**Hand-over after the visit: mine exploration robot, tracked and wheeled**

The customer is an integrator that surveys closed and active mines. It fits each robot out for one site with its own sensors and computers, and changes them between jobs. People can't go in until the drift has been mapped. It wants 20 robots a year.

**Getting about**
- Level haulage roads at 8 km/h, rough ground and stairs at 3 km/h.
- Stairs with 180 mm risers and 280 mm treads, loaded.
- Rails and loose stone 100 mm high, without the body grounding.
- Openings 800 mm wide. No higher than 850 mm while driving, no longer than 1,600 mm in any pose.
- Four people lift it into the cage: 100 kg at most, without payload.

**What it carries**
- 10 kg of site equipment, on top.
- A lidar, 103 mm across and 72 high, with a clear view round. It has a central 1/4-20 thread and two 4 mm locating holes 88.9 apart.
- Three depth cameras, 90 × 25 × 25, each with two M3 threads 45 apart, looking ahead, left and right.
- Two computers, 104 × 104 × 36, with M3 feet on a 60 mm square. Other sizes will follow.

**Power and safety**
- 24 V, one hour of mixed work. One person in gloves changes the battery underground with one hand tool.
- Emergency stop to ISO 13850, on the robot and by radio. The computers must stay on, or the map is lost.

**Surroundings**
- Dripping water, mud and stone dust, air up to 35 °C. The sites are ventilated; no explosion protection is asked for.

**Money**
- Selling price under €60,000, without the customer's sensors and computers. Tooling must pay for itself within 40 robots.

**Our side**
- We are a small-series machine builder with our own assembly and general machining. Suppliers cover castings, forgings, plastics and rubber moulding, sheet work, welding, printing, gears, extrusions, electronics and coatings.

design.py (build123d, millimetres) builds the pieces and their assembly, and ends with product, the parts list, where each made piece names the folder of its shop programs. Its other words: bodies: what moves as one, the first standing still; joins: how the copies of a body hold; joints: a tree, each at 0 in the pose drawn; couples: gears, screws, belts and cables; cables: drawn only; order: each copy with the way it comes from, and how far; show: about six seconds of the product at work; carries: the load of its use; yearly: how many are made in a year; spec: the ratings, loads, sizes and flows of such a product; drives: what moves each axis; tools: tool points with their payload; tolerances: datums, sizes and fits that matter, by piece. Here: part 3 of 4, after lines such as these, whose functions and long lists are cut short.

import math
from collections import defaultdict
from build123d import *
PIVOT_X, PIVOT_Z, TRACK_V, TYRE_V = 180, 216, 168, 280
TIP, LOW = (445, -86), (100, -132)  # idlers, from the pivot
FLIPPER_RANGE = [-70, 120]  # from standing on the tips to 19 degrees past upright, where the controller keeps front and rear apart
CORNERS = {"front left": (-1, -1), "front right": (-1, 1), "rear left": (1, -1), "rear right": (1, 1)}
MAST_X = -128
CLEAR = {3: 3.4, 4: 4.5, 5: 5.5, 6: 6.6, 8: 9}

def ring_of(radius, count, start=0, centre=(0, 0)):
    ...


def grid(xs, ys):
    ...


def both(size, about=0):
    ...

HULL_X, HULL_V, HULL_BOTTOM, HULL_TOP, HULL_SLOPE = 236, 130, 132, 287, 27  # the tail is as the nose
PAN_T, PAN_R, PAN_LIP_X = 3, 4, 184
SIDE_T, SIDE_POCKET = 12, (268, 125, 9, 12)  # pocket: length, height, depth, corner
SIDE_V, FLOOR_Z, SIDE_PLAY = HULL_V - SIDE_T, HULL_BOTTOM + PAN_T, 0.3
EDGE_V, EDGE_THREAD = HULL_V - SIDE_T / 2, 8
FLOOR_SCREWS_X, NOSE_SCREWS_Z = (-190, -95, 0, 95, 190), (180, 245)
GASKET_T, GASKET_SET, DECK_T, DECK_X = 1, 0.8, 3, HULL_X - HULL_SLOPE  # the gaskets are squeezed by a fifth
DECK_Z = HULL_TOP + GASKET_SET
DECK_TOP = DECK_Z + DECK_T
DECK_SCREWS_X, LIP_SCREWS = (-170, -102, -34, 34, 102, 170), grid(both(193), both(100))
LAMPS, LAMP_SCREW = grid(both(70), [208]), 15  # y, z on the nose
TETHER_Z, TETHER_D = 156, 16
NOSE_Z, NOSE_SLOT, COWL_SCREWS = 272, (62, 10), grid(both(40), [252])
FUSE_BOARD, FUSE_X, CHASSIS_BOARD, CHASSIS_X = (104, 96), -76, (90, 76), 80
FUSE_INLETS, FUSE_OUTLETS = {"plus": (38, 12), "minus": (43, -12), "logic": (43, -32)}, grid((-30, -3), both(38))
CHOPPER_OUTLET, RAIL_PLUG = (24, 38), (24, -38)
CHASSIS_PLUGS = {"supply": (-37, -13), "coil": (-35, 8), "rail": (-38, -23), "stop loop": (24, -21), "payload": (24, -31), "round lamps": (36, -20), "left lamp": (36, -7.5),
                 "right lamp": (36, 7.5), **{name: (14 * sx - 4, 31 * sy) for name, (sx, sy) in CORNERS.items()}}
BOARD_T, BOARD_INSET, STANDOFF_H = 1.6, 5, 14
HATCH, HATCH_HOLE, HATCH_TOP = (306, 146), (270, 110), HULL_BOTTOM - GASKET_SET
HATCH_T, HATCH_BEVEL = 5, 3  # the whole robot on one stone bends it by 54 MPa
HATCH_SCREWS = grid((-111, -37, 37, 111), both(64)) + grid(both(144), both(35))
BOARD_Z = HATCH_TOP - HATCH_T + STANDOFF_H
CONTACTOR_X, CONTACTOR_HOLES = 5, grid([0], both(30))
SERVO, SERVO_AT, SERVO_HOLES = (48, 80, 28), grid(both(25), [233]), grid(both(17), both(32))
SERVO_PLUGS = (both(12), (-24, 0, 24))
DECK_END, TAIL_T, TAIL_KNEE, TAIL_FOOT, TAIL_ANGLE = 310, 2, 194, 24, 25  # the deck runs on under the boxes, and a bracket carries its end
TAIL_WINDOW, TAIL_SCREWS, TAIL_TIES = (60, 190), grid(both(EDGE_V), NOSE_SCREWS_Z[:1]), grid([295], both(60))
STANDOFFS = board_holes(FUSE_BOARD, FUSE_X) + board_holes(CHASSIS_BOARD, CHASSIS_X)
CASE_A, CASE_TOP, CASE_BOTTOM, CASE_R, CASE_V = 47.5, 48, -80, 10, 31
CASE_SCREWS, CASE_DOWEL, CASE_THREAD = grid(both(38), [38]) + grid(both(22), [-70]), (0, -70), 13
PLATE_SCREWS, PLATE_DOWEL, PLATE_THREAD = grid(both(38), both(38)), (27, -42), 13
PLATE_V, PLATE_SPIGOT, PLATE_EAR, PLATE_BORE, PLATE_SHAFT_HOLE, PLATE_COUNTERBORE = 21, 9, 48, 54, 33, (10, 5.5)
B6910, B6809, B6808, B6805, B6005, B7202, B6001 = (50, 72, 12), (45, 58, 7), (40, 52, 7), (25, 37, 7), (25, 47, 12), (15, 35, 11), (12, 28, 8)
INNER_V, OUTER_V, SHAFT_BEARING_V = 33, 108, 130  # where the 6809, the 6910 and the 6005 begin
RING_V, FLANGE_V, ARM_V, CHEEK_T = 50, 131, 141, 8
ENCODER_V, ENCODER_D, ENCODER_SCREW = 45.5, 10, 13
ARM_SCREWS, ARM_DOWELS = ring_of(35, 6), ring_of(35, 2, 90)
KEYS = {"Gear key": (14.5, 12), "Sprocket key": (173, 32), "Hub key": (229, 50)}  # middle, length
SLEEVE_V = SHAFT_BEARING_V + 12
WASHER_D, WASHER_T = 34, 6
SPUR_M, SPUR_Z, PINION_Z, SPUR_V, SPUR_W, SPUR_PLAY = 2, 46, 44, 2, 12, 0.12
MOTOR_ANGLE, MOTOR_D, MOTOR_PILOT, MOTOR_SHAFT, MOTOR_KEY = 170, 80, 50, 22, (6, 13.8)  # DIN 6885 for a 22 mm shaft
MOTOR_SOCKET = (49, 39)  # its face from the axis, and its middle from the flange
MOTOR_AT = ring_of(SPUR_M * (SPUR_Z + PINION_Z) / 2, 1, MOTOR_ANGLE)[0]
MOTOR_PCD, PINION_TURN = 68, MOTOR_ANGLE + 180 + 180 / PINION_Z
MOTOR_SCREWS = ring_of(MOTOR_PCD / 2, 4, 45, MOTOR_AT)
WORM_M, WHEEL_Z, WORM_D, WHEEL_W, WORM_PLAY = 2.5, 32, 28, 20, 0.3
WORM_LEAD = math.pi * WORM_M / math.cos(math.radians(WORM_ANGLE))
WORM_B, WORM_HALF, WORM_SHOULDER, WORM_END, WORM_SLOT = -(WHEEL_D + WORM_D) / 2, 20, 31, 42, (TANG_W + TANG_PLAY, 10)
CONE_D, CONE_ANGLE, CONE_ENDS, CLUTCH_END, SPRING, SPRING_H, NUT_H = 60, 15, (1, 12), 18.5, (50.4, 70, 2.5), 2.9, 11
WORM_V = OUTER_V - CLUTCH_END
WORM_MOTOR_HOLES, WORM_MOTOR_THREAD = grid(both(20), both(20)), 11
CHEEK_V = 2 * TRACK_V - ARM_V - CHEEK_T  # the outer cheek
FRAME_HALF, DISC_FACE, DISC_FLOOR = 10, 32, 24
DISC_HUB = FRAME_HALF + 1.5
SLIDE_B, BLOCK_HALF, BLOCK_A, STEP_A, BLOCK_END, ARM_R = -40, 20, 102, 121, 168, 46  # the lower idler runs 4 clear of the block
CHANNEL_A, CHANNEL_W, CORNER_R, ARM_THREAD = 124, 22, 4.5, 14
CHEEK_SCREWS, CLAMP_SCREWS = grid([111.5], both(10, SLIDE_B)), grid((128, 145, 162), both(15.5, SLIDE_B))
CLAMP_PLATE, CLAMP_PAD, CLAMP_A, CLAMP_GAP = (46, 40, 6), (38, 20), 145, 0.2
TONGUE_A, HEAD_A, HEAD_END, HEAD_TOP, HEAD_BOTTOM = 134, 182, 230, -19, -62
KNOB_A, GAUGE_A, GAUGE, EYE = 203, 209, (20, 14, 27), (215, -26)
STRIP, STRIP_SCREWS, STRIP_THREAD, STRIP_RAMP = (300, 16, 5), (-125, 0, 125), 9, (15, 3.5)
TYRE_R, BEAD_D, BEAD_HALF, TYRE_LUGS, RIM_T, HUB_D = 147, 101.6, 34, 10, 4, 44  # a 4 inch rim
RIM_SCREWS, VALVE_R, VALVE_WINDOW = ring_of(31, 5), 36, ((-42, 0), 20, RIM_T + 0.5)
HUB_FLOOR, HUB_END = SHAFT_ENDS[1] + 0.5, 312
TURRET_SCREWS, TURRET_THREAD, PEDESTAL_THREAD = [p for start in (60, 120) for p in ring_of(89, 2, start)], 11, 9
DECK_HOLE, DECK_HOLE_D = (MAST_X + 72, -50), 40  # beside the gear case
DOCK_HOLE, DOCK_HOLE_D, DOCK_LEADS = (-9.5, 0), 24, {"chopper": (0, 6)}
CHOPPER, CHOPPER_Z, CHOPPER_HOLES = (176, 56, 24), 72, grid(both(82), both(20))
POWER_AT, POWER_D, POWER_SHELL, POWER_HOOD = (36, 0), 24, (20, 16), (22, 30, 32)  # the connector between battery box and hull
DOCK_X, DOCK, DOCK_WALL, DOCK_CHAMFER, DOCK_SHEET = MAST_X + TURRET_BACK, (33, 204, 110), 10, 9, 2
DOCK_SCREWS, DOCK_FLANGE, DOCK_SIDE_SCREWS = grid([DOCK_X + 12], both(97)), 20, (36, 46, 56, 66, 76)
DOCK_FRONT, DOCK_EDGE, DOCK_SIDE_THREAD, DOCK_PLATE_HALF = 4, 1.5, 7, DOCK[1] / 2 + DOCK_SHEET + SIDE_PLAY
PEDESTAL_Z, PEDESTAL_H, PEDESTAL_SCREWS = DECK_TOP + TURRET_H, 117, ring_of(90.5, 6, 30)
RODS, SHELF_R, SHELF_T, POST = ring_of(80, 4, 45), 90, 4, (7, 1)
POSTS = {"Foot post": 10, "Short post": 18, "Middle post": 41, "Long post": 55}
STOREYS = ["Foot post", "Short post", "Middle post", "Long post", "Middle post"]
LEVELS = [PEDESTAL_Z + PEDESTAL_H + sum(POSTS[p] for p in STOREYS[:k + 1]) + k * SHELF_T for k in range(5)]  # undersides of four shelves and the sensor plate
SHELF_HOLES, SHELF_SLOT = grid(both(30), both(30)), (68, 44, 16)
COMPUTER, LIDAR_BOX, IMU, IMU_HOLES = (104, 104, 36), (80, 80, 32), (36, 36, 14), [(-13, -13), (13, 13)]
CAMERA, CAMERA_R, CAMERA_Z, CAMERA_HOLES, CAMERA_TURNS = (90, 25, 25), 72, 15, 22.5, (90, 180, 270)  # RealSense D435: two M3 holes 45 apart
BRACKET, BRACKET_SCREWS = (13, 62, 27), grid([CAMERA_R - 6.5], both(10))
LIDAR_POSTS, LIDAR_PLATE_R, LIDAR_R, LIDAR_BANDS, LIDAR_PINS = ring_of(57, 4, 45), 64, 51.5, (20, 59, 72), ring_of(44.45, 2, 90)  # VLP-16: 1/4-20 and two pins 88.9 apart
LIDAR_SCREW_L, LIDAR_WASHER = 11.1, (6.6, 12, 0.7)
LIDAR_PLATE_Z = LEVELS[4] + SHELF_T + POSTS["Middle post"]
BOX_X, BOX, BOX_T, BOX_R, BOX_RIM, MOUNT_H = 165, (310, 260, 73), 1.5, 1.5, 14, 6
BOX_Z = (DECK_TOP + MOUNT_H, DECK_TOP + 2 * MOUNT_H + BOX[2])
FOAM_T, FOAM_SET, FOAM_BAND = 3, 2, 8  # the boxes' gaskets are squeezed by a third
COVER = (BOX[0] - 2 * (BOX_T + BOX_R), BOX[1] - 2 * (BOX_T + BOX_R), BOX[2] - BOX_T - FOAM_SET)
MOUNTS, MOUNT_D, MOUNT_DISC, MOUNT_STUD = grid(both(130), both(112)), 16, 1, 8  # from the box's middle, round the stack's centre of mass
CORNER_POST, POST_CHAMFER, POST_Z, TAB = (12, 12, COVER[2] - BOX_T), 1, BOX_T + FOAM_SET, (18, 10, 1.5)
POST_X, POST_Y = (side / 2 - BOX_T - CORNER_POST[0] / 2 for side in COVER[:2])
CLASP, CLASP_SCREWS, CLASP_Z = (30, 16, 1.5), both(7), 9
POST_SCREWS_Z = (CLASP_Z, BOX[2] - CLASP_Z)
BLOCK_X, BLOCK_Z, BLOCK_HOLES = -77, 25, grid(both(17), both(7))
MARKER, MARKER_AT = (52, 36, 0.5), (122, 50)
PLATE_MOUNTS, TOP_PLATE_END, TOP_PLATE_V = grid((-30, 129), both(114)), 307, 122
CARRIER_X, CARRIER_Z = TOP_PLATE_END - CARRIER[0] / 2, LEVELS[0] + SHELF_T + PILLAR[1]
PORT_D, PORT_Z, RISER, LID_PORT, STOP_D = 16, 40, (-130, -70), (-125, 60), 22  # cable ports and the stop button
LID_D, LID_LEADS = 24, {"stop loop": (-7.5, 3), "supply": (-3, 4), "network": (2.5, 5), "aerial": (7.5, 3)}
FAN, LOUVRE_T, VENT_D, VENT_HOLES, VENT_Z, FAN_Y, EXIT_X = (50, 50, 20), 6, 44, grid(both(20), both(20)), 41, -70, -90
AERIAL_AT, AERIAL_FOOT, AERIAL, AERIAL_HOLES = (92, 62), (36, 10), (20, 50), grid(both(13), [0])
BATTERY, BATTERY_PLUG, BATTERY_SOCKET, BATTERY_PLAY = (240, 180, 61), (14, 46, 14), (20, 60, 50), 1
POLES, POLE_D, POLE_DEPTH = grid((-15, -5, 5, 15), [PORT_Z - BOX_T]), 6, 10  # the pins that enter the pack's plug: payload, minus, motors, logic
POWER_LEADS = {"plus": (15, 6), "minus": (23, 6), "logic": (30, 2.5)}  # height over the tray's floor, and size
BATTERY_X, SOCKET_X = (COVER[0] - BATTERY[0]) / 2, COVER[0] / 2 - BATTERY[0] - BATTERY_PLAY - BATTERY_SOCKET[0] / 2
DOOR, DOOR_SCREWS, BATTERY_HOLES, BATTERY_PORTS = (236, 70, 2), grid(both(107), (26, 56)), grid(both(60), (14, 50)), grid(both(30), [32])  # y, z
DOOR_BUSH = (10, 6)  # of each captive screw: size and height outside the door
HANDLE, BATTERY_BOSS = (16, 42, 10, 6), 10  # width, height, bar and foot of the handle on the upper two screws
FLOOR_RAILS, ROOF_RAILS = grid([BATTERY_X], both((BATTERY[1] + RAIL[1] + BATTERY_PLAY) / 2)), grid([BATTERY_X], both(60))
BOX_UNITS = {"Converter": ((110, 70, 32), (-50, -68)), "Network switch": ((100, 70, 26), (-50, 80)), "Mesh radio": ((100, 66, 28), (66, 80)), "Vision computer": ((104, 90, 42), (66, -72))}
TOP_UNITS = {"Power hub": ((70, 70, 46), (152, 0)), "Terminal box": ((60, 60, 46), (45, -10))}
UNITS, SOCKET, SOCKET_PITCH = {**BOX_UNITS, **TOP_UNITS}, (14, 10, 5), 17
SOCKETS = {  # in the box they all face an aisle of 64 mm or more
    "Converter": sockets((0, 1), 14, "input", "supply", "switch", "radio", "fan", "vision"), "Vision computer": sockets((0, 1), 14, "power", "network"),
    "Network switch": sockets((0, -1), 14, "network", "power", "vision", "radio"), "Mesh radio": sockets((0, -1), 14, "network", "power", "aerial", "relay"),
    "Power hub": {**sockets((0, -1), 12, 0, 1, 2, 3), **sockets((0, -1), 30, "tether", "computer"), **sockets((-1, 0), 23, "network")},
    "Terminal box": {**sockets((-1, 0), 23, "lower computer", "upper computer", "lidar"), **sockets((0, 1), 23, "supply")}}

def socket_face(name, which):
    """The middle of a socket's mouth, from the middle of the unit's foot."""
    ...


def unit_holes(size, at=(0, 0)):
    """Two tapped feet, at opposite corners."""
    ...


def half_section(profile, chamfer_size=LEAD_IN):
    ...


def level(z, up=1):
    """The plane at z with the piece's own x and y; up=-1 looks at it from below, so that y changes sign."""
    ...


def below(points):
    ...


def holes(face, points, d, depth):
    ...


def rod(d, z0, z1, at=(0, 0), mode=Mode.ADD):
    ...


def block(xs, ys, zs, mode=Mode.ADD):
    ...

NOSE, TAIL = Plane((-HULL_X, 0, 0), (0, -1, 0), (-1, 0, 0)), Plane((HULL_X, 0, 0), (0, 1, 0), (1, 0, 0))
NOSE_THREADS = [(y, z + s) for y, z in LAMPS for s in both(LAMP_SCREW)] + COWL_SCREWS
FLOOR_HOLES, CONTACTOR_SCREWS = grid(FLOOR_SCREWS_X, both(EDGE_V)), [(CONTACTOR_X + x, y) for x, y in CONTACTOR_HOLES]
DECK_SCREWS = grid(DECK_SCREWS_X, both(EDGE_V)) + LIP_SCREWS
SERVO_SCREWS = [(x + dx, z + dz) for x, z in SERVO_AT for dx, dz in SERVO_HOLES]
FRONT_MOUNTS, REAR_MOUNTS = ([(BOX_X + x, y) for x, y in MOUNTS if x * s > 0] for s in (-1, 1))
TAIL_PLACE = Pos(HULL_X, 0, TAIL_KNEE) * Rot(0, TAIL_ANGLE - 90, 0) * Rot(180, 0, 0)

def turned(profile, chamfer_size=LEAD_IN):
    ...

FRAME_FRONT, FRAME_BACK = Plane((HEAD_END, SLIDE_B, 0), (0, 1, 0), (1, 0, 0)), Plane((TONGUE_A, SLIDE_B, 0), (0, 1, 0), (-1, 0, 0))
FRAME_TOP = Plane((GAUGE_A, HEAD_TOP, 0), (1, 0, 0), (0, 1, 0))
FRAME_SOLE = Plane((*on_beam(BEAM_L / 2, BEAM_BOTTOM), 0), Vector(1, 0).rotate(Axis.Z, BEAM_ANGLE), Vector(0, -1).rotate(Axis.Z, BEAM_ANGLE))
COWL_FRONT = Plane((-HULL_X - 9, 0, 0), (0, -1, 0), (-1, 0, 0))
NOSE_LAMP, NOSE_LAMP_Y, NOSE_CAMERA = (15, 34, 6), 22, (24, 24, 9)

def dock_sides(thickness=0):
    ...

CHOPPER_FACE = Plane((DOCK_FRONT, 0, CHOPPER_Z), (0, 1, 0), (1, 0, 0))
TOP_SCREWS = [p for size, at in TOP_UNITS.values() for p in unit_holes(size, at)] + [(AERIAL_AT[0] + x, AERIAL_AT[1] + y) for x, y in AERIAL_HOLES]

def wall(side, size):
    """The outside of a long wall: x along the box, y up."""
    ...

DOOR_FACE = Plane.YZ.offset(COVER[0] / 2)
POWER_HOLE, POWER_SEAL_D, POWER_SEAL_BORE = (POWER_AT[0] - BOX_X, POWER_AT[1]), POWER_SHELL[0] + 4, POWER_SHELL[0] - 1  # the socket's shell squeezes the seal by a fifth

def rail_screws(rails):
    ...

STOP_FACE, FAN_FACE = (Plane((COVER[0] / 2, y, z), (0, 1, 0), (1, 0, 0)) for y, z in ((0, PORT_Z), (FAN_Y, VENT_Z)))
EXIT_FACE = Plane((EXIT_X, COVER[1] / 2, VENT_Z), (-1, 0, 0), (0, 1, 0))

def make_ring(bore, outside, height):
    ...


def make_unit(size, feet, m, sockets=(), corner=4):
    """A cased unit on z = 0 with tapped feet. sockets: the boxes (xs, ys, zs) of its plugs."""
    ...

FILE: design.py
def make_box_unit(name):
    size = UNITS[name][0]
    with BuildPart() as p:
        add(make_unit(size, unit_holes(size), 3))
        with Locations(*(socket_face(name, which) for which in SOCKETS[name])):
            Box(*SOCKET[:2], SOCKET[2] + 1, align=(Align.CENTER, Align.CENTER, Align.MAX))
    return p.part


def make_cage_unit(size):
    """A computer or the lidar's interface: plugs at the back and on the right, a button and sockets on the left."""
    with BuildPart() as p:
        add(make_unit(size, SHELF_HOLES, 3, [((size[0] / 2 - 1, size[0] / 2 + 5), both(7, y), both(5, size[2] / 2)) for y in (-37, -22, 0, 22, 37) if abs(y) < size[1] / 2 - 14], 8))
        block(both(7, -20), (size[1] / 2 - 1, size[1] / 2 + 5), both(5, size[2] / 2))
        holes(Plane.XZ.offset(size[1] / 2), [(-12, 14)], 7, 1)
        for x in (-12, 18):
            block(both(6.5, x), (-size[1] / 2, 6 - size[1] / 2), (22, 27), Mode.SUBTRACT)
    return p.part


def make_terminals():
    with BuildPart() as p:
        block(both(22), both(6), (0, 10))
        holes(level(10), grid((-15, -5, 5, 15), [0]), 5, 3)
    return p.part


def make_junction_block():
    return make_unit((46, 24, 12), BLOCK_HOLES, 3, corner=2)


def make_camera():
    """Its back lies on x = 0, and it looks along +x."""
    width, height, depth = CAMERA
    with BuildPart() as p:
        with BuildSketch(Plane.YZ):
            SlotOverall(width, height)
        extrude(amount=depth)
        fillet(p.edges().group_by(Axis.X)[-1], 1.5)
        with BuildSketch(Plane.YZ.offset(depth)):
            SlotOverall(width - 7, height - 7)
        extrude(amount=-2, mode=Mode.SUBTRACT)
        holes(Plane((0, 0, 0), (0, 1, 0), (-1, 0, 0)), grid(both(CAMERA_HOLES), [0]), 3, 5)
        for s in (-1, 1):
            holes(Plane((9, s * width / 2, 0), (1, 0, 0), (0, s, 0)), [(0, 0)], 6, 7)
    return p.part


def make_camera_glass():
    with BuildPart() as p:
        with BuildSketch(Plane.YZ.offset(CAMERA[2] - 2)):
            SlotOverall(CAMERA[0] - 7.1, CAMERA[1] - 7.1)
        extrude(amount=2)
        holes(Plane.YZ.offset(CAMERA[2]), grid((-32, -17, 5, 30), [0]), 8, 0.8)
    return p.part


def make_camera_plug():
    return turned([(0, -6), (6, -6), (6, 0), (10, 0), (10, 16), (6, 24), (0, 24)])


def make_lidar_body():
    foot, window, top = LIDAR_BANDS
    with BuildPart() as p:
        revolve(half_section([(0, 0), (2 * LIDAR_R, 0), (2 * LIDAR_R, foot), (14, foot), (14, window), (2 * LIDAR_R, window), (2 * LIDAR_R, top), (0, top)], 1.5), Axis.Z)
        holes(level(0, -1), [(0, 0)], 6.35, 8)
        holes(level(0, -1), LIDAR_PINS, 4, 6)
        with Locations(Plane.YZ.offset(LIDAR_R - 2)):
            rod(11, 0, 14, (0, 10))
    return p.part


def make_lidar_window():
    return make_ring(2 * LIDAR_R - 8, 2 * LIDAR_R - 3, LIDAR_BANDS[1] - LIDAR_BANDS[0])


def make_lidar_rotor():
    with BuildPart() as p:
        rod(88, 0, LIDAR_BANDS[1] - LIDAR_BANDS[0] - 0.2)
        rod(14.1, 0, 50, mode=Mode.SUBTRACT)
        holes(Plane.YZ.offset(44), grid(both(16), [19]), 24, 14)
    return p.part


def make_round_lamp():
    with BuildPart() as p:
        with BuildSketch():
            SlotOverall(2 * LAMP_SCREW + 8, 10, rotation=90)
        extrude(amount=3)
        revolve(half_section([(0, 0), (21, 0), (21, 5), (15, 8), (0, 9)], 0), Axis.Z)
        holes(level(3), grid([0], both(LAMP_SCREW)), CLEAR[3], 3)
    return p.part


def make_tile(size, corner=2):
    with BuildPart() as p:
        with BuildSketch():
            RectangleRounded(*size[:2], corner)
        extrude(amount=size[2])
    return p.part


def make_nose_camera():
    with BuildPart() as p:
        add(make_tile(NOSE_CAMERA))
        revolve(half_section([(0, 8), (20, 8), (20, 11), (15, 11), (12, 10), (0, 10.5)], 0), Axis.Z)
    return p.part


def make_panel_socket():
    return turned([(0, -14), (TETHER_D, -14), (TETHER_D, 0), (21, 0), (21, 3), (15, 3), (15, 11), (11, 11), (11, 4), (0, 4)])


def make_stop_button():
    return turned([(0, -36), (20, -36), (20, -12), (STOP_D, -12), (STOP_D, 0), (29, 0), (29, 6), (18, 6), (18, 14), (38, 14), (38, 20), (26, 25), (0, 26)])


def make_grommet(hole, bore, sheet):
    return turned([(bore, -sheet - 1.2), (hole + 4, -sheet - 1.2), (hole + 4, -sheet), (hole, -sheet), (hole, 0), (hole + 4, 0), (hole + 4, 1.2), (bore, 1.2)], 0)


def make_cable_seal(hole, leads, sheet=DECK_T):
    """A grommet closed by a membrane, which grips each lead; it is split, so that leads go in with their plugs on."""
    with BuildPart() as p:
        add(make_grommet(hole, hole - 4, sheet))
        rod(hole, 0, 1.2)
        for y, d in leads.values():
            holes(level(1.2), [(0, y)], d, 1.2)
    return p.part


def make_knob(m, length, outside, height):
    """A fluted knob on a stud."""
    with BuildPart() as p:
        revolve(half_section([(0, -length), (m, -length), (m, 0), (2 * m, 0), (2 * m, height / 4), (outside, height / 4), (outside, 0.8 * height), (0.8 * outside, height), (0, height)], 0), Axis.Z)
        holes(level(height), ring_of(outside / 2 + outside / 30, 12), outside / 7, height)
    return p.part


def make_thumb_screw():
    with BuildPart() as p:
        revolve(half_section([(0, -GAUGE[2] - 7), (4, -GAUGE[2] - 7), (4, 0), (8, 0), (8, 7), (0, 7)]), Axis.Z)
        with Locations(Plane.YZ):
            rod(3, -13, 13, (0, 4.5))
    return p.part


def make_ring_screw():
    """Closes the knob's thread on the frame's inner face."""
    with BuildPart() as p:
        revolve(half_section([(0, -5), (6, -5), (6, 0), (12, 0), (12, 7), (0, 7)]), Axis.Z)
        with Locations((0, -13, 4)):
            Torus(12, 1)
    return p.part


# ================================================================ where each copy goes, and in what order
SCREWS = {  # those in metal are set with thread locker, but for the door's and the jack screws
    "Pan screw": ("ISO7380", 4, 10), "Carrier screw": ("ISO7380", 4, 12), "Housing screw": ("ISO10642", 6, 22), "Motor plate screw": ("ISO4762", 5, 16), "Drive motor screw": ("ISO4762", 5, 12),
    "End screw": ("ISO10642", 8, 20), "Arm screw": ("ISO7380", 6, 16), "Cheek screw": ("ISO7380", 6, 20), "Clamp screw": ("ISO4762", 4, 16), "Jack screw": ("ISO4762", 8, 100),
    "Idler screw": ("ISO4762", 6, 12), "Strip screw": ("ISO10642", 3, 12), "Rim screw": ("ISO4762", 6, 16), "Small screw": ("ISO7380", 3, 6), "Unit screw": ("ISO7380", 3, 8),
    "Door screw": ("ISO7380", 4, 16), "Battery screw": ("ISO7380", 5, 8), "Turret screw": ("ISO7380", 5, 12), "Camera screw": ("ISO4762", 3, 16), "Bracket screw": ("ISO4762", 3, 35),
    "Lidar post screw": ("ISO4762", 4, 50), "Hatch screw": ("ISO10642", 4, 12), "Tail screw": ("ISO7380", 4, 12), "Box screw": ("ISO7380", 3, 12), "Chopper screw": ("ISO7380", 3, 10),
    "Handle screw": ("ISO7380", 5, 16)}
PLACES, BODIES, JOINS, JOINTS, COUPLES, DRIVES = defaultdict(list), defaultdict(list, hull=[]), [], [], [], []
UP, DOWN, AHEAD, ASTERN = Vector(0, 0, 1), Vector(0, 0, -1), Vector(-1, 0, 0), Vector(1, 0, 0)
FLIP = Rot(180, 0, 0)


def put(piece, place, body="hull"):
    PLACES[piece].append(place)
    BODIES[body].append(copy := f"{piece}-{len(PLACES[piece])}")
    return copy


def step(copies, way, travel):
    return {"put": [copies] if isinstance(copies, str) else list(copies), "from": way, "travel": travel}


def built_aside(name, steps, way, travel):
    return [{"group": name, "steps": steps}, step("@" + name, way, travel)]


def first(copy):
    return {"put": [copy]}


def z_of(place):
    return Plane(place).z_dir


def on_face(face, points, out=0):
    return [Location(face) * Pos(x, y, out) for x, y in points]


def screws(piece, places, body="hull"):
    """Screws that all go in the same way."""
    return step([put(piece, place, body) for place in places], z_of(places[0]), SCREWS[piece][2] + 5)


def fitted(piece, places, to, how, way, travel, body="hull"):
    copies = [put(piece, place, body) for place in places]
    JOINS.extend([copy, to, how] for copy in copies)
    return step(copies, way, travel)


def bearing(name, place, shaft, housing, way, travel, pressed=True):
    """shaft and housing: (copy, body). The inner ring slides onto its shaft, and is held between shoulders."""
    rings = [put(name + " inner ring", place, shaft[1]), put(name + " outer ring", place, housing[1])]
    if pressed:
        JOINS.append([rings[1], housing[0], "press"])
    return step(rings, way, travel)


def hinge(name, on, place, axis, **more):
    JOINTS.append({"name": name, "type": "hinge", "on": on, "moves": name, "at": place.position, "axis": axis, **more})


class Corner:
    """One corner's frame: x toward the flipper's tip, z outward. Hand b is hand a's mirror image, so its y points down."""

    def __init__(self, name):
        self.name, (self.sx, self.sy) = name, CORNERS[name]
        self.sign, self.out, self.tip = -self.sx * self.sy, Vector(0, self.sy, 0), Vector(self.sx, 0, 0)
        self.hand = "a" if self.sign > 0 else "b"
        self.frame = Location(Plane((self.sx * PIVOT_X, 0, PIVOT_Z), self.tip, self.out))
        self.flipper, self.wheel = name + " flipper", name + " wheel"

    def at(self, v=0, point=(0, 0), turn=0):
        return self.frame * Pos(point[0], self.sign * point[1], v) * Rot(0, 0, self.sign * turn)

    def each(self, v, points, inward=False):
        return [self.at(v, p) * (FLIP if inward else Location()) for p in points]

    def keyed(self, v=0):
        return self.at(v, turn=MOTOR_ANGLE)

    def flat(self, v):
        """For a piece that is the same on both faces: y stays up."""
        return self.at(v) * (FLIP if self.sign < 0 else Location())


def corner_drive(c):
    """Gear housing with both shafts, both motors and their gears."""
    inward, aft, worm_body, pinion_body = -c.out, -c.tip, c.name + " worm", c.name + " pinion"
    on_worm = Location(Plane(c.at(WORM_V, (0, WORM_B)).position, UP, aft))
    on_roof = Location(Plane(c.at(ENCODER_V, (0, CASE_TOP)).position, c.tip, UP))
    on_motor = c.at(CASE_V, MOTOR_AT, 180)
    housing, plate = put(f"Gear housing {c.hand}", c.at()), put(f"Motor plate {c.hand}", c.at())
    c.pivot, c.shaft = put("Pivot shaft", c.at(), c.flipper), put("Drive shaft", c.keyed(), c.wheel)
    worm, worm_wheel = put("Worm", on_worm, worm_body), put("Worm wheel", c.at(WORM_V), c.flipper)
    spur, pinion = put("Spur wheel", c.keyed(), c.wheel), put("Pinion", c.at(0, MOTOR_AT, PINION_TURN), pinion_body)
    worm_motor = [put("Flipper motor", on_worm * Pos(0, 0, CASE_A)), put("Flipper motor shaft", on_worm * Pos(0, 0, CASE_A), worm_body)]
    motor = [put("Drive motor", on_motor), put("Drive motor shaft", c.at(CASE_V, MOTOR_AT, PINION_TURN), pinion_body)]
    spring_v = WORM_V - CLUTCH_END - SPRING_H
    clutch = [put("Clutch plate", c.at(WORM_V), c.flipper), worm_wheel, put("Clutch plate", c.at(WORM_V) * FLIP, c.flipper), put("Disc spring", c.at(spring_v), c.flipper),
              put("Lock nut", c.at(spring_v) * FLIP, c.flipper)]
    pivot, shaft = (c.pivot, c.flipper), (c.shaft, c.wheel)
    motor_plate = [
        first(plate),
        bearing("Inner pivot bearing", c.at(INNER_V), pivot, (plate, "hull"), c.out, 12),
        step(motor, c.out, 35),
        screws("Drive motor screw", c.each(PLATE_V + PLATE_COUNTERBORE[1], MOTOR_SCREWS, True)),
        step(pinion, inward, 22),
        step(put("End washer", c.at(SPUR_V + WASHER_T, MOTOR_AT) * FLIP, pinion_body), inward, 10),
        screws("End screw", [c.at(SPUR_V, MOTOR_AT) * FLIP], pinion_body)]
    steps = [
        first(housing),
        bearing("Outer pivot bearing", c.at(OUTER_V), pivot, (housing, "hull"), inward, 95),
        bearing("Worm bearing", on_worm * Pos(0, 0, -WORM_END), (worm, worm_body), (housing, "hull"), aft, 95, pressed=False),
        fitted("Pivot seal", [c.at(HULL_V) * FLIP], housing, "press", c.out, 12),
        step(c.pivot, c.out, 110),
        *(step(copy, inward, 90) for copy in clutch),
        {**step(worm, aft, 95), "lead": WORM_LEAD, "at": on_worm.position},
        bearing("Worm bearing", on_worm * Pos(0, 0, WORM_SHOULDER), (worm, worm_body), (housing, "hull"), aft, 22, pressed=False),
        step(put("Worm shim", on_worm * Pos(0, 0, WORM_END)), aft, 10),
        step(worm_motor, aft, 20),
        screws("Motor plate screw", on_face(Plane(on_worm), WORM_MOTOR_HOLES, CASE_A + 6)),
        fitted("Encoder ring", [c.at(INNER_V + 7)], c.pivot, "glue", inward, 22, c.flipper),
        fitted("Small dowel", [c.at(CASE_V - 8, PLATE_DOWEL)], housing, "press", inward, 12),
        *built_aside(c.name + " motor plate", motor_plate, inward, 110),
        screws("Motor plate screw", c.each(PLATE_V + PLATE_COUNTERBORE[1], PLATE_SCREWS, True)),
        bearing("Inner shaft bearing", c.at(PLATE_V), shaft, (plate, "hull"), inward, 18),
        step(c.shaft, c.out, 145),
        bearing("Outer shaft bearing", c.at(SHAFT_BEARING_V), shaft, pivot, c.out, 140),
        step(put("Seal sleeve", c.at(SLEEVE_V), c.wheel), c.out, 128),
        fitted("Shaft seal", [c.at(ARM_V + CHEEK_T) * FLIP], c.pivot, "press", c.out, 128, c.flipper),
        key(c, "Gear key"),
        step(spur, inward, 30),
        step(put("End washer", c.at(SPUR_V + WASHER_T) * FLIP, c.wheel), inward, 10),
        screws("End screw", [c.at(SPUR_V) * FLIP], c.wheel),
        step(put("Encoder head", on_roof), UP, 20),
        screws("Unit screw", on_face(Plane(on_roof), grid(both(ENCODER_SCREW), [0]), 3)),
        fitted("Dowel", [c.at(SIDE_V - 10, CASE_DOWEL)], housing, "press", c.out, 14)]
    hinge(c.flipper, "hull", c.at(WORM_V), Vector(0, -c.sx, 0), range=FLIPPER_RANGE)
    hinge(c.wheel, "hull", c.at(WORM_V), Vector(0, -1, 0))
    hinge(worm_body, "hull", on_worm, aft)
    hinge(pinion_body, "hull", on_motor, Vector(0, -1, 0))
    COUPLES.append({"follows": worm_body, "drive": c.flipper, "ratio": WHEEL_Z, "between": [worm, worm_wheel]})
    COUPLES.append({"follows": pinion_body, "drive": c.wheel, "ratio": -SPUR_Z / PINION_Z, "between": [pinion, spur]})
    # 0.42 N m x 26 x 0.83 x 32 x 0.43 = 125 N m at 3200 / 832 = 3.8 rpm; the clutch slips at 200
    DRIVES.append({"joint": c.flipper, "by": worm_motor, "rated": 125, "peak": 200, "speed": 23, "brake": True})
    # 1.25 N m at 28 A x 25 x 0.86 x 46 / 44 = 28 N m, and 60 at 60 A. With the payload aboard, a 35 degree slope takes 18 and a turn on the spot 27.
    # 4700 / 26.1 = 180 rpm under light load, or 10 km/h on the tyres; on the belts it is held to 4 km/h
    DRIVES.append({"joint": c.wheel, "by": motor, "rated": 28, "peak": 60, "speed": 1080, "brake": True})
    return [*built_aside(c.name + " drive", steps, inward, 160), screws("Housing screw", c.each(HULL_V, CASE_SCREWS))]


def key(c, name):
    place = c.keyed(KEYS[name][0])
    return fitted(name, [place], c.shaft, "press", Plane(place).x_dir, 6, c.wheel)

def flipper(c):
    """Arm, sprocket, frame with its idlers, and belt. With the jack screw backed off, and wheel and outer discs removed, the belt is bent round the sprocket and then drawn over the idlers."""
    middle, up = c.flat(TRACK_V), c.flipper
    arm, frame = put(f"Arm {c.hand}", c.at(), up), put("Flipper frame", middle, up)
    sprocket, belt, cheek = put("Sprocket", c.keyed(), c.wheel), put("Belt", middle, up), put("Outer cheek", c.flat(CHEEK_V + CHEEK_T / 2), up)
    bogie, outer_discs, cord = [first(frame)], [], put("Belt cord", middle, up)
    JOINS.append([belt, cord, "overmould"])
    for name, centre, turn in ((c.name + " tip idler", TIP, 20), (c.name + " lower idler", LOW, 5)):
        sides = [c.at(TRACK_V, centre, turn), c.at(TRACK_V, centre, turn) * FLIP]
        axle = put("Idler axle", sides[0], name)
        rings = [bearing("Idler bearing", s * Pos(0, 0, DISC_HUB - B6001[2]), (axle, name), (frame, up), z_of(s), 22) for s in sides]
        bogie += [rings[0], step(axle, -c.out, 35), rings[1]]
        for s, steps in zip(sides, (outer_discs, bogie)):
            steps += [step(disc := put("Idler disc", s, name), z_of(s), 14), screws("Idler screw", [s * Pos(0, 0, DISC_FLOOR)], name)]
        hinge(name, up, sides[0], Vector(0, -1, 0))
        COUPLES.append({"follows": name, "drive": c.wheel, "between": [sprocket, disc], "belt": belt})
    sole, top = middle * Location(FRAME_SOLE), middle * Location(FRAME_TOP)
    bogie += [
        step(put("Slide strip", sole, up), z_of(sole), 10),
        screws("Strip screw", on_face(Plane(sole), grid(STRIP_SCREWS, [0]), STRIP[2]), up),
        step(put("Sag gauge", top, up), UP, 10),
        step(put("Thumb screw", top * Pos(0, 0, GAUGE[2]), up), UP, 42),
        screws("Jack screw", [middle * Location(FRAME_FRONT) * Pos(0, 0, CHANNEL_A + SCREWS["Jack screw"][2] - HEAD_END)], up),
        step(put("Ring screw", Location(Plane(c.at(TRACK_V - FRAME_HALF, (KNOB_A, SLIDE_B)).position, UP.cross(-c.out), -c.out)), up), -c.out, 10),
        step(put("Lock knob", c.at(TRACK_V + FRAME_HALF + 2, (KNOB_A, SLIDE_B)), up), c.out, 12)]  # its tip locks the jack screw, which bears on the channel's end
    clamp_v = CHEEK_V + CHEEK_T + CLAMP_GAP
    return [
        step(arm, c.out, 130),
        fitted("Dowel", c.each(ARM_V - 9, ARM_DOWELS), c.pivot, "press", c.out, 22, up),
        screws("Arm screw", c.each(ARM_V + CHEEK_T, ARM_SCREWS), up),
        key(c, "Sprocket key"),
        step(sprocket, c.out, 120),
        *built_aside(c.name + " frame", bogie, c.tip, 150),
        step(cheek, c.out, 82),
        bearing("Cheek bearing", c.at(CHEEK_V), (sprocket, c.wheel), (cheek, up), c.out, 82),
        screws("Cheek screw", c.each(CHEEK_V + CHEEK_T, CHEEK_SCREWS), up),
        {"group": c.name + " belt", "steps": [first(cord), {"put": [belt], "in_place": "poured"}]},
        {"put": [f"@{c.name} belt"], "in_place": "wound"},
        *outer_discs,
        step(put("Clamp plate", c.at(clamp_v, (CLAMP_A, SLIDE_B)), up), c.out, 22),
        screws("Clamp screw", c.each(clamp_v + CLAMP_PLATE[2], CLAMP_SCREWS), up)]


def wheel(c):
    """The tyre between its rim halves; one screw holds it on the shaft."""
    tyre = put("Tyre", Pos(c.at(TYRE_V).position) * Rot(0, 2 + 6 * c.sx, 0) * Rot(-90, 0, 0), c.wheel)
    halves = [put("Rim half", c.keyed(TYRE_V) * turn, c.wheel) for turn in (FLIP, Location())]
    valve = put("Tyre valve", c.keyed(TYRE_V), c.wheel)
    JOINS.append([valve, tyre, "glue"])  # it comes vulcanised to the tube
    steps = [first(put("Wheel hub", c.keyed(), c.wheel)), step(halves[0], c.out, 75), step([tyre, valve], c.out, 95), step(halves[1], c.out, 65),
             screws("Rim screw", on_face(Plane(c.keyed(TYRE_V + RIM_T)), RIM_SCREWS), c.wheel)]
    return [key(c, "Hub key"), *built_aside(c.name + " tyre", steps, c.out, 80), step(put("End washer", c.at(HUB_FLOOR), c.wheel), c.out, 55),
            screws("End screw", [c.at(HUB_FLOOR + WASHER_T)], c.wheel)]


def side(sy, corners):
    out = Vector(0, sy, 0)
    face = Plane((0, sy * SIDE_V, 0), (-sy, 0, 0), out)
    steps = [first(put("Side plate", Location(face))), step([put("Servo drive", p * FLIP) for p in on_face(face, SERVO_AT, SIDE_POCKET[2])], -out, 40),
             screws("Pan screw", on_face(face, SERVO_SCREWS, SIDE_T))]
    for c in corners:
        steps += corner_drive(c)
        if sy < 0:  # the right side's plates enter the cases as it slides in
            steps.append(step(put("Gear case", c.flat(0)), -out, 35))
    return built_aside("left side" if sy < 0 else "right side", steps, out, 165)


def panel_part(piece, nut, place, thickness):
    return [step(put(piece, place), z_of(place), 40), step(put(nut, place * Pos(0, 0, -thickness) * FLIP), -z_of(place), 36 if piece == "Stop button" else 18)]


def hull(corners):
    pan, floor, cowl = put("Hull pan", Location()), level(HULL_BOTTOM, -1), put("Nose cowl", Location())
    nose_parts = [first(cowl), fitted("Nose lamp", on_face(COWL_FRONT, grid(both(NOSE_LAMP_Y), [NOSE_Z - 2]), -NOSE_LAMP[2]), cowl, "glue", AHEAD, 10),
                  fitted("Nose camera", on_face(COWL_FRONT, [(0, NOSE_Z - 2)], -NOSE_CAMERA[2]), cowl, "glue", AHEAD, 14)]
    steps = [
        first(pan),
        fitted("Press nut M4", on_face(level(FLOOR_Z), HATCH_SCREWS), pan, "press", UP, 5),
        fitted("Press nut M4", on_face(level(HULL_TOP - PAN_T, -1), LIP_SCREWS), pan, "press", DOWN, 5),
        *panel_part("Panel socket", "Socket nut", Location(NOSE) * Pos(0, TETHER_Z), PAN_T),
        step([put("Round lamp", p) for p in on_face(NOSE, LAMPS)], AHEAD, 10),
        *built_aside("nose", nose_parts, AHEAD, 35),
        screws("Small screw", on_face(NOSE, NOSE_THREADS, 3))]
    for sy in sorted({c.sy for c in corners}):
        steps += side(sy, [c for c in corners if c.sy == sy])
    bracket, flange = put("Tail bracket", TAIL_PLACE), level(DECK_Z - TAIL_T, -1)
    bracket_steps = [first(bracket), fitted("Press nut M5", on_face(flange, REAR_MOUNTS), bracket, "press", DOWN, 5), fitted("Press nut M4", on_face(flange, TAIL_TIES), bracket, "press", DOWN, 5)]
    steps += [screws("Pan screw", on_face(floor, FLOOR_HOLES)), screws("Pan screw", on_face(NOSE, grid(both(EDGE_V), NOSE_SCREWS_Z))),
              screws("Pan screw", on_face(TAIL, grid(both(EDGE_V), NOSE_SCREWS_Z[1:]))), *built_aside("tail", bracket_steps, ASTERN, 20), screws("Tail screw", on_face(TAIL, TAIL_SCREWS, TAIL_T))]
    deck, under, dock = put("Deck", Pos(0, 0, DECK_Z)), level(DECK_Z, -1), Pos(DOCK_X, 0, DECK_TOP)
    deck_steps = [
        first(deck),
        fitted("Press nut M5", on_face(under, FRONT_MOUNTS), deck, "press", DOWN, 5),
        *panel_part("Deck socket", "Deck nut", Pos(*POWER_AT, DECK_TOP), DECK_T),
        fitted("Deck seal", [Pos(*DECK_HOLE, DECK_TOP)], deck, "snap", UP, 8),
        fitted("Dock seal", [Pos(*DOCK_HOLE, DECK_TOP)], deck, "snap", UP, 8),
        step(put("Turret base", Pos(MAST_X, 0, DECK_TOP)), UP, 10),
        *built_aside("dock", [first(put("Dock housing", dock)), step(put("Brake chopper", dock * Location(CHOPPER_FACE)), ASTERN, 35),
                              screws("Chopper screw", [dock * p * FLIP for p in on_face(CHOPPER_FACE, CHOPPER_HOLES, -DOCK_FRONT)])], UP, 40),
        screws("Turret screw", on_face(under, [(MAST_X + x, y) for x, y in TURRET_SCREWS] + DOCK_SCREWS)),
        step(put("Dock plate", dock), UP, DOCK[2] + 10),
        *(screws("Unit screw", [dock * p for p in on_face(face, points)]) for face, points in dock_sides(DOCK_SHEET + SIDE_PLAY))]
    return steps + [step(put("Deck gasket", Pos(0, 0, HULL_TOP)), UP, 10), *built_aside("deck", deck_steps, UP, 20), screws("Pan screw", on_face(level(DECK_TOP), DECK_SCREWS + TAIL_TIES))]


def hatch():
    z = HATCH_TOP - HATCH_T
    plate = put("Hatch", Pos(0, 0, z))
    steps = [
        first(plate),
        fitted("Standoff", on_face(level(z), STANDOFFS), plate, "press", DOWN, STANDOFF_H + 4),
        step([put("Fuse board", Pos(FUSE_X, 0, BOARD_Z)), put("Chassis board", Pos(CHASSIS_X, 0, BOARD_Z))], UP, 10),
        screws("Small screw", on_face(level(BOARD_Z + BOARD_T), STANDOFFS)),
        step(put("Contactor", Pos(CONTACTOR_X, 0, HATCH_TOP)), UP, 35),
        screws("Hatch screw", on_face(level(z, -1), CONTACTOR_SCREWS))]
    return [step(put("Hatch gasket", Pos(0, 0, HATCH_TOP)), DOWN, 10), *built_aside("hatch", steps, DOWN, 60), screws("Hatch screw", on_face(level(z, -1), HATCH_SCREWS))]


def box(storey):
    """A tray with its units on rubber mounts, and the cover over it."""
    name, origin = ("Battery", "Computer")[storey], Pos(BOX_X, 0, BOX_Z[storey])
    here = lambda face, points, out=0: [origin * p for p in on_face(face, points, out)]
    tabs = lambda s, points: [here(wall(s, COVER), [(x, z)])[0] * Rot(0, 0, 180 * (x > 0)) for x, z in points]
    pan, lid = put(name + " tray", origin), put(name + " cover", origin)
    tray_steps = [first(pan), fitted(name + " gasket", here(level(BOX_T), [(0, 0)]), pan, "glue", UP, 20)]
    lid_steps = [first(lid), fitted("Corner post", here(level(POST_Z), grid(both(POST_X), both(POST_Y))), lid, "glue", DOWN, 75),
                 *(fitted("Press nut M3", [p * FLIP for p in here(wall(s, COVER), grid(CLASP_SCREWS, [CLASP_Z]), -BOX_T)], lid, "press", Vector(0, -s, 0), 5) for s in (-1, 1)),
                 step(put("Junction block", here(wall(-1, COVER), [(BLOCK_X, BLOCK_Z)], -BOX_T)[0] * FLIP), Vector(0, 1, 0), 15),
                 screws("Small screw", here(wall(-1, COVER), [(BLOCK_X + x, BLOCK_Z + z) for x, z in BLOCK_HOLES]))]
    for s in (-1, 1):
        out, top = Vector(0, s, 0), [(s * POST_X, POST_SCREWS_Z[1])]
        lid_steps += [fitted("Marker", here(wall(s, COVER), [(-s * MARKER_AT[0], MARKER_AT[1])]), lid, "glue", out, 5), fitted("Clasp plate", here(wall(s, COVER), [(0, CLASP_Z)]), lid, "glue", out, 5),
                      fitted("Corner tab", tabs(s, grid(both(POST_X), [CLASP_Z])), lid, "glue", out, 5), step(put("Corner tab", *tabs(s, top)), out, 5),
                      screws("Box screw", here(wall(s, COVER), top, TAB[2]))]
    roof, inside = level(BOX[2] - BOX_T, -1), []
    if storey == 0:
        socket = origin * Pos(SOCKET_X, 0, BOX_T)
        pins = [put("Battery contact", socket * p) for p in on_face(Plane.YZ, POLES, -BATTERY_SOCKET[0] / 2)]
        tray_steps += [fitted("Floor seal", here(level(BOX_T), [POWER_HOLE]), pan, "snap", UP, 6),
                       step([put("Battery rail", p) for p in here(level(BOX_T), FLOOR_RAILS)], UP, 20), screws("Unit screw", here(level(0, -1), rail_screws(FLOOR_RAILS))),
                       step([put("Battery socket", socket), *pins], UP, 20), screws("Small screw", here(level(0, -1), below(unit_holes(BATTERY_SOCKET, (SOCKET_X, 0)))))]
        inside = [fitted("Deck plug", [Pos(*POWER_AT, DECK_TOP + POWER_SHELL[1])], "Deck socket-1", "press", UP, 50)]  # held by its contacts' springs
        lid_steps += [fitted("Press nut M5", here(roof, MOUNTS), lid, "press", DOWN, 5),
                      fitted("Press nut M4", [p * FLIP for p in here(DOOR_FACE, DOOR_SCREWS, -BOX_T)], lid, "press", AHEAD, 5),
                      step([put("Battery rail", p) for p in here(roof, ROOF_RAILS)], DOWN, 75), screws("Unit screw", here(level(BOX[2]), rail_screws(ROOF_RAILS))),
                      fitted("Grommet", here(level(BOX[2]), [RISER]), lid, "snap", UP, 6)]
    else:
        tray_steps += [fitted("Grommet", here(level(BOX_T), [RISER]), pan, "snap", UP, 6), step([put(unit, origin * Pos(*at, BOX_T)) for unit, (size, at) in BOX_UNITS.items()], UP, 20),
                       screws("Small screw", here(level(0, -1), below([p for size, at in BOX_UNITS.values() for p in unit_holes(size, at)])))]
        lid_steps += [fitted("Press nut M4", here(roof, PLATE_MOUNTS), lid, "press", DOWN, 5), *panel_part("Stop button", "Button nut", origin * Location(STOP_FACE), BOX_T),
                      fitted("Lid seal", here(level(BOX[2]), [LID_PORT]), lid, "snap", UP, 6), step(put("Fan", here(FAN_FACE, [(0, 0)], -BOX_T)[0] * FLIP), AHEAD, 25),
                      fitted("Press nut M3", [p * FLIP for p in here(EXIT_FACE, VENT_HOLES, -BOX_T)], lid, "press", -EXIT_FACE.z_dir, 5)]
        for face in (FAN_FACE, EXIT_FACE):
            lid_steps += [step(put("Filter louvre", origin * Location(face)), face.z_dir, 10), screws("Box screw", here(face, VENT_HOLES, LOUVRE_T / 2))]
    steps = [step([put("Rubber mount", p), put("Mount stud", p), put("Mount stud", p * Pos(0, 0, MOUNT_H) * FLIP)], UP, 12) for p in here(level(-MOUNT_H), MOUNTS)]
    steps += [*built_aside(name + " tray", tray_steps, UP, 120), step([put("Mount nut", p) for p in here(level(BOX_T), MOUNTS)], UP, 10), *inside, *built_aside(name + " cover", lid_steps, UP, 120)]
    for s in (-1, 1):
        steps += [step(put("Clasp plate", here(wall(s, BOX), [(0, CLASP_Z)])[0]), Vector(0, s, 0), 5), screws("Unit screw", here(wall(s, BOX), grid(CLASP_SCREWS, [CLASP_Z]), CLASP[2])),
                  screws("Box screw", here(wall(s, BOX), grid(both(POST_X), [CLASP_Z])))]
    return steps


def battery():
    origin, outside = Pos(BOX_X, 0, BOX_Z[0]), FOAM_SET + DOOR[2]
    on_door = lambda points, out: [origin * p for p in on_face(DOOR_FACE, points, out)]
    low, high = BATTERY_HOLES[::2], BATTERY_HOLES[1::2]
    door = put("Battery door", *on_door([(0, 0)], FOAM_SET))
    sealed = [first(door), fitted("Door gasket", on_door([(0, 0)], FOAM_SET - FOAM_T), door, "glue", AHEAD, 5),
              fitted("Door bush", on_door(DOOR_SCREWS, outside), door, "press", ASTERN, 10)]
    steps = [first(put("Battery", origin * Pos(BATTERY_X, 0, BOX_T))), *built_aside("door", sealed, ASTERN, 10), screws("Battery screw", on_door(low, outside)),
             step(put("Battery handle", *on_door([(0, high[0][1])], outside)), ASTERN, 10), screws("Handle screw", on_door(high, outside + HANDLE[3]))]
    return [*built_aside("battery", steps, ASTERN, BATTERY[0] + 30), screws("Door screw", on_door(DOOR_SCREWS, outside + DOOR_BUSH[1]))]


TERMINALS = (45, -30, LEVELS[0] + SHELF_T + TOP_UNITS["Terminal box"][0][2])


def mast():
    at = lambda z, points=((0, 0),), up=1: [Pos(MAST_X, 0) * p for p in on_face(level(z, up), points if up > 0 else below(points))]
    rod_top = LEVELS[4] + SHELF_T + 4.5
    steps = [step(put("Pedestal", at(PEDESTAL_Z)[0]), UP, 20), screws("Clamp screw", at(PEDESTAL_Z + 10, PEDESTAL_SCREWS)), step([put("Cage rod", p) for p in at(rod_top, RODS)], UP, 20),
             step([put("Plate spacer", p) for p in on_face(level(LEVELS[0] - 4), [(BOX_X + x, y) for x, y in PLATE_MOUNTS])], UP, 10)]
    wiring = [first(put("Top plate", at(LEVELS[0])[0])), step(put("Power hub", Pos(*TOP_UNITS["Power hub"][1], LEVELS[0] + SHELF_T)), UP, 10),
              step([put("Terminal box", Pos(*TOP_UNITS["Terminal box"][1], LEVELS[0] + SHELF_T)), put("Terminals", Pos(*TERMINALS))], UP, 10),
              step(put("Aerial", Pos(*AERIAL_AT, LEVELS[0] + SHELF_T)), UP, 10), screws("Unit screw", on_face(level(LEVELS[0], -1), below(TOP_SCREWS)))]
    steps += [*built_aside("top plate", wiring, UP, 20), step([put("Carrier pillar", p) for p in on_face(level(LEVELS[0] + SHELF_T), [(BOX_X + x, y) for x, y in PLATE_MOUNTS])], UP, 20),
              step(put("Carrier", Pos(CARRIER_X, 0, CARRIER_Z)), UP, 10), screws("Carrier screw", on_face(level(CARRIER_Z + SHELF_T), [(BOX_X + x, y) for x, y in PLATE_MOUNTS]))]
    floor = put("Shelf", at(LEVELS[0])[0])
    floors = [[first(floor), fitted("Mast grommet", at(LEVELS[0] + SHELF_T), floor, "snap", UP, 8)]]
    for z, unit in zip(LEVELS[1:4], ("Computer", "Computer", "Lidar interface")):
        floors.append([first(put("Shelf", at(z)[0])), step(put(unit, at(z + SHELF_T)[0]), UP, 10), screws("Unit screw", at(z, SHELF_HOLES, -1))])
    top = LEVELS[4] + SHELF_T
    sensors = [first(put("Sensor plate", at(LEVELS[4])[0])), step(put("Inertial unit", at(top)[0]), UP, 10), screws("Unit screw", at(LEVELS[4], IMU_HOLES, -1))]
    for turn in CAMERA_TURNS:
        facing = at(top)[0] * Rot(0, 0, turn)
        eye, ahead = facing * Pos(CAMERA_R, 0, CAMERA_Z), Plane(facing).x_dir
        camera = [put("Camera", eye), put("Camera glass", eye)]
        plug = eye * Location(Plane((9, -CAMERA[0] / 2 * (1 if turn < 200 else -1), 0), (1, 0, 0), (0, -1 if turn < 200 else 1, 0)))
        parts = [first(put("Camera bracket", facing)), step(camera, ahead, 10), fitted("Camera plug", [plug], camera[0], "press", z_of(plug), 10),  # a USB plug, held by its contacts' springs
                 screws("Camera screw", [eye * Pos(-BRACKET[0], y) * Rot(0, -90, 0) for y in both(CAMERA_HOLES)])]
        sensors += [*built_aside(f"camera {turn}", parts, UP, 30), screws("Bracket screw", [facing * Pos(*p, BRACKET[2]) for p in BRACKET_SCREWS])]
    floors.append(sensors)
    for k, (z, name) in enumerate(zip(LEVELS, STOREYS)):
        steps += [step([put(name, p) for p in at(z - POSTS[name], RODS)], UP, rod_top - z + 60), *built_aside(f"storey {k}", floors[k], UP, rod_top - z + 10)]
    lidar_z = LIDAR_PLATE_Z + SHELF_T
    plate = put("Lidar plate", at(LIDAR_PLATE_Z)[0])
    lidar = [put("Lidar body", at(lidar_z)[0]), put("Lidar window", at(lidar_z + LIDAR_BANDS[0])[0]), put("Lidar rotor", at(lidar_z + LIDAR_BANDS[0] + 0.1)[0], "lidar")]
    head = [first(plate), fitted("Lidar pin", at(LIDAR_PLATE_Z, LIDAR_PINS[:1]), plate, "press", UP, 10),
            fitted("Lidar diamond pin", at(LIDAR_PLATE_Z, LIDAR_PINS[1:]), plate, "press", UP, 10), step(lidar, UP, 10),  # its lands stand across the line of the pins
            step(put("Lidar washer", at(LIDAR_PLATE_Z, up=-1)[0]), DOWN, 5), step(put("Lidar screw", at(LIDAR_PLATE_Z - LIDAR_WASHER[2], up=-1)[0]), DOWN, 15)]
    hinge("lidar", "hull", at(lidar_z + 40)[0], UP)
    DRIVES.append({"joint": "lidar", "by": [lidar[0], lidar[2]], "rated": 0.02, "peak": 0.05, "speed": 3600})
    return steps + [step([put("Dome nut", p) for p in at(top, RODS)], UP, 12), step([put("Middle post", p) for p in at(top, LIDAR_POSTS)], UP, 45),
                    *built_aside("lidar head", head, UP, 15), screws("Lidar post screw", at(lidar_z, LIDAR_POSTS))]


corners = [Corner(name) for name in CORNERS]
ORDER = hull(corners) + hatch() + box(0) + box(1) + mast() + [s for c in corners for s in flipper(c) + wheel(c)] + battery()

# ================================================================ wiring
# The pack holds the main switch and three fuses, each with a pole of its own beside the common minus: 80 A for the motors, 15 A for the payload, 3 A for the logic.
# Motor plus, minus and logic go on from the pack's socket to the plug in the deck, so that the boxes lift off.
# 24 V motor rail: two 10 mm2 leads; plus through the contactor to the fuse board, and on by four 30 A fuses and 4 mm2 pairs to the servo drives.
#   Each drive feeds one corner by two hybrid cables (phases, brake, encoder): drive motor 28 A rated, 60 A for seconds, on 2.5 mm2 PTFE cores; flipper motor 7 A rated, 12 A peak. It also reads that corner's absolute encoder.
#   These are phase currents; from the rail each drive is set to draw 25 A at most, and the controller holds the sum to 60 A. A 35 degree slope at 4 km/h takes 44.
#   The brake chopper hangs on a fifth fuse, 20 A. From 31 V on it burns what the pack doesn't take: 440 W, and 200 W for minutes; a stop from 10 km/h is 380 J.
# 24 V logic rail, 1 A: to the chassis board, which feeds the logic of the four drives and the four lamps.
#   On that board only plugs with the same pin-out are alike: supply JST VH 2, coil XH 2, motor rail XH 3, stop loop XH 4, lamps PH 2, payload bus PH 3, drives PH 5.
# Stop loop: chassis board, stop button, the radio's relay. It feeds the contactor's coil, the precharge, and each drive's safe-torque-off input, in one lead with that drive's CAN bus and logic supply.
#   When it opens, the drives block their bridges and drop all eight spring brakes, and the contactor opens; the computers stay on.
#   The rail charges through 33 ohms, and the controller closes the contactor at 90 %. A rail that stays up after a stop means welded contacts, and the controller will not start again.
#   If the rail is shorted, a resettable 0.2 A fuse on the fuse board cuts the precharge before its resistor overheats.
# 24 V payload rail, 10 A: battery, both junction blocks, converter. 19 V, 7 A, goes on to the three computers; 12 V, 2 A, to switch, radio, fan and lidar.
# Commands: radio, or the tether's socket, by Ethernet through switch and hub to the lower computer, and from its CAN port to the chassis board and the drives.
# The driving camera hangs on that computer's USB, as the depth cameras and the inertial unit hang on the two computers'; their video goes back by the same Ethernet. The radio's aerial stands on the top plate.
# The fan draws 15 m3/h through both filters, so the upper box's 60 W warm its air by 12 K. The lidar's spin motor and its driver are inside it. No lead crosses a joint, and all gears are cased.
# The leads to the hatch are 150 mm longer than drawn, so that it can be let down
CABLES = []


def cable(d, colour, *corners, bend=7):
    """A lead along straight runs, whose corners are rounded as widely as they allow, up to bend times its size."""
    points = [Vector(*c) for c in corners]
    ways, runs = [(b - a).normalized() for a, b in zip(points, points[1:])], [(b - a).length for a, b in zip(points, points[1:])]
    needs = [0, *(math.tan(math.radians(a.get_angle(b)) / 2) for a, b in zip(ways, ways[1:])), 0]
    fits = [0.96 * run / (a + b + 1e-6) for run, a, b in zip(runs, needs, needs[1:])]
    through = [(points[0], ways[0])]
    for k in range(1, len(points) - 1):
        cut = needs[k] * min(fits[k - 1], fits[k], bend * d)
        through += [(points[k] - ways[k - 1] * cut, ways[k - 1]), (points[k] + ways[k] * cut, ways[k])]
    CABLES.append({"d": d, "finish": colour + " rubber", "through": [["hull", p, way] for p, way in through + [(points[-1], ways[-1])]]})


def mouth(name, which, out=0):
    """A point before a unit's socket."""
    face, floor = socket_face(name, which), BOX_Z[1] + BOX_T if name in BOX_UNITS else LEVELS[0] + SHELF_T
    return face.origin + face.z_dir * out + Vector(BOX_X * (name in BOX_UNITS), 0, floor) + UNITS[name][1]


def lead(name, which, out):
    return [mouth(name, which), mouth(name, which, out)]


BOARD_TOP, PLATE_TOP = BOARD_Z + BOARD_T, LEVELS[0] + SHELF_T
COMPUTER_BACK, COMPUTER_Z = MAST_X + COMPUTER[0] / 2 + 5, [z + SHELF_T + COMPUTER[2] / 2 for z in LEVELS[1:3]]


def on_fuse_board(spot, z=BOARD_TOP):
    return (FUSE_X + spot[0], spot[1], z)


def plug(name, z=BOARD_TOP, dy=0):
    return (CHASSIS_X + CHASSIS_PLUGS[name][0], CHASSIS_PLUGS[name][1] + dy, z)


def through_lid(name, z):
    return (BOX_X + LID_PORT[0], LID_PORT[1] + LID_LEADS[name][0], z)


def power_wiring():
    floor, stud, under, (x, _) = BOX_Z[0] + BOX_T, HATCH_TOP + 48, DECK_TOP - 18, POWER_AT
    terminal_x, (plus, minus, logic) = BOX_X + SOCKET_X + 6, (FUSE_INLETS[name] for name in ("plus", "minus", "logic"))
    for name, (z, d) in POWER_LEADS.items():
        cable(d, "black" if name == "minus" else "red", (terminal_x, BATTERY_SOCKET[1] / 2, floor + z), (terminal_x, 80, floor + z), (x - 3, 80, floor + z), (x - 3, POWER_HOOD[1] / 2, floor + z))
    cable(6, "red", (x, -6, under), (x, -6, 250), (CONTACTOR_X, -10, 215), (CONTACTOR_X, -10, stud))
    cable(6, "black", (x - 4, 3, under), (x - 4, 3, 252), on_fuse_board(minus, 228), on_fuse_board(minus))
    cable(6, "red", (CONTACTOR_X, 10, stud), (CONTACTOR_X, 10, 208), on_fuse_board(plus, 208), on_fuse_board(plus))
    cable(2.5, "red", (x + 2, 7, under), (x + 1, 7, 200), plug("supply", 166, 2), plug("supply", dy=2))
    cable(2.5, "black", on_fuse_board(logic), on_fuse_board(logic, 158), (10, -30, 158), plug("supply", 158, -2), plug("supply", dy=-2))
    cable(3, "black", (CONTACTOR_X + 24, 0, HATCH_TOP + 25), plug("coil", HATCH_TOP + 25), plug("coil"))
    cable(3, "orange", plug("rail"), plug("rail", 164), (10, -38, 164), on_fuse_board(RAIL_PLUG, 164), on_fuse_board(RAIL_PLUG))
    cable(6, "black", on_fuse_board(CHOPPER_OUTLET), on_fuse_board(CHOPPER_OUTLET, 168), (-20, 26, 190), (-14, 22, 235), (*DOCK_HOLE, 265), (*DOCK_HOLE, DECK_TOP + CHOPPER_Z - CHOPPER[1] / 2 - 6))


def corner_wiring(c, outlet):
    at = lambda x, v, z: (c.sx * x, c.sy * v, z)
    (inner, outer), (low, middle, high) = ([centre + d for d in offsets] for centre, offsets in zip(SERVO_AT[1], SERVO_PLUGS))
    servo = lambda x, v, z: [at(x, v, z), at(x, SIDE_V + SIDE_POCKET[2] - SERVO[2] - 6, z)]
    way = [on_fuse_board(outlet, 176), at(66, 52, 178)] if c.sx < 0 else [on_fuse_board(outlet, 180), at(-34, 42, 190)]
    cable(6, "red", on_fuse_board(outlet), *way, *servo(outer, 52 if c.sx < 0 else 42, low))
    motor = PIVOT_X + MOTOR_AT[0] - MOTOR_SOCKET[0], CASE_V + MOTOR_SOCKET[1]
    cable(7, "black", at(*motor, middle), *servo(inner, motor[1], middle))
    cable(5, "black", at(46, WORM_V - 8, 187), at(46, 62, 187), *servo(inner, 62, low))
    cable(3, "grey", at(PIVOT_X - 7, ENCODER_V, 271), at(150, ENCODER_V, 271), at(125, 72, 274), at(70, 72, 275), *servo(outer, 72, high))
    cable(4, "violet", plug(c.name), plug(c.name, 170 + 2 * c.sx), at(inner, 52, 172), *servo(inner, 52, high))
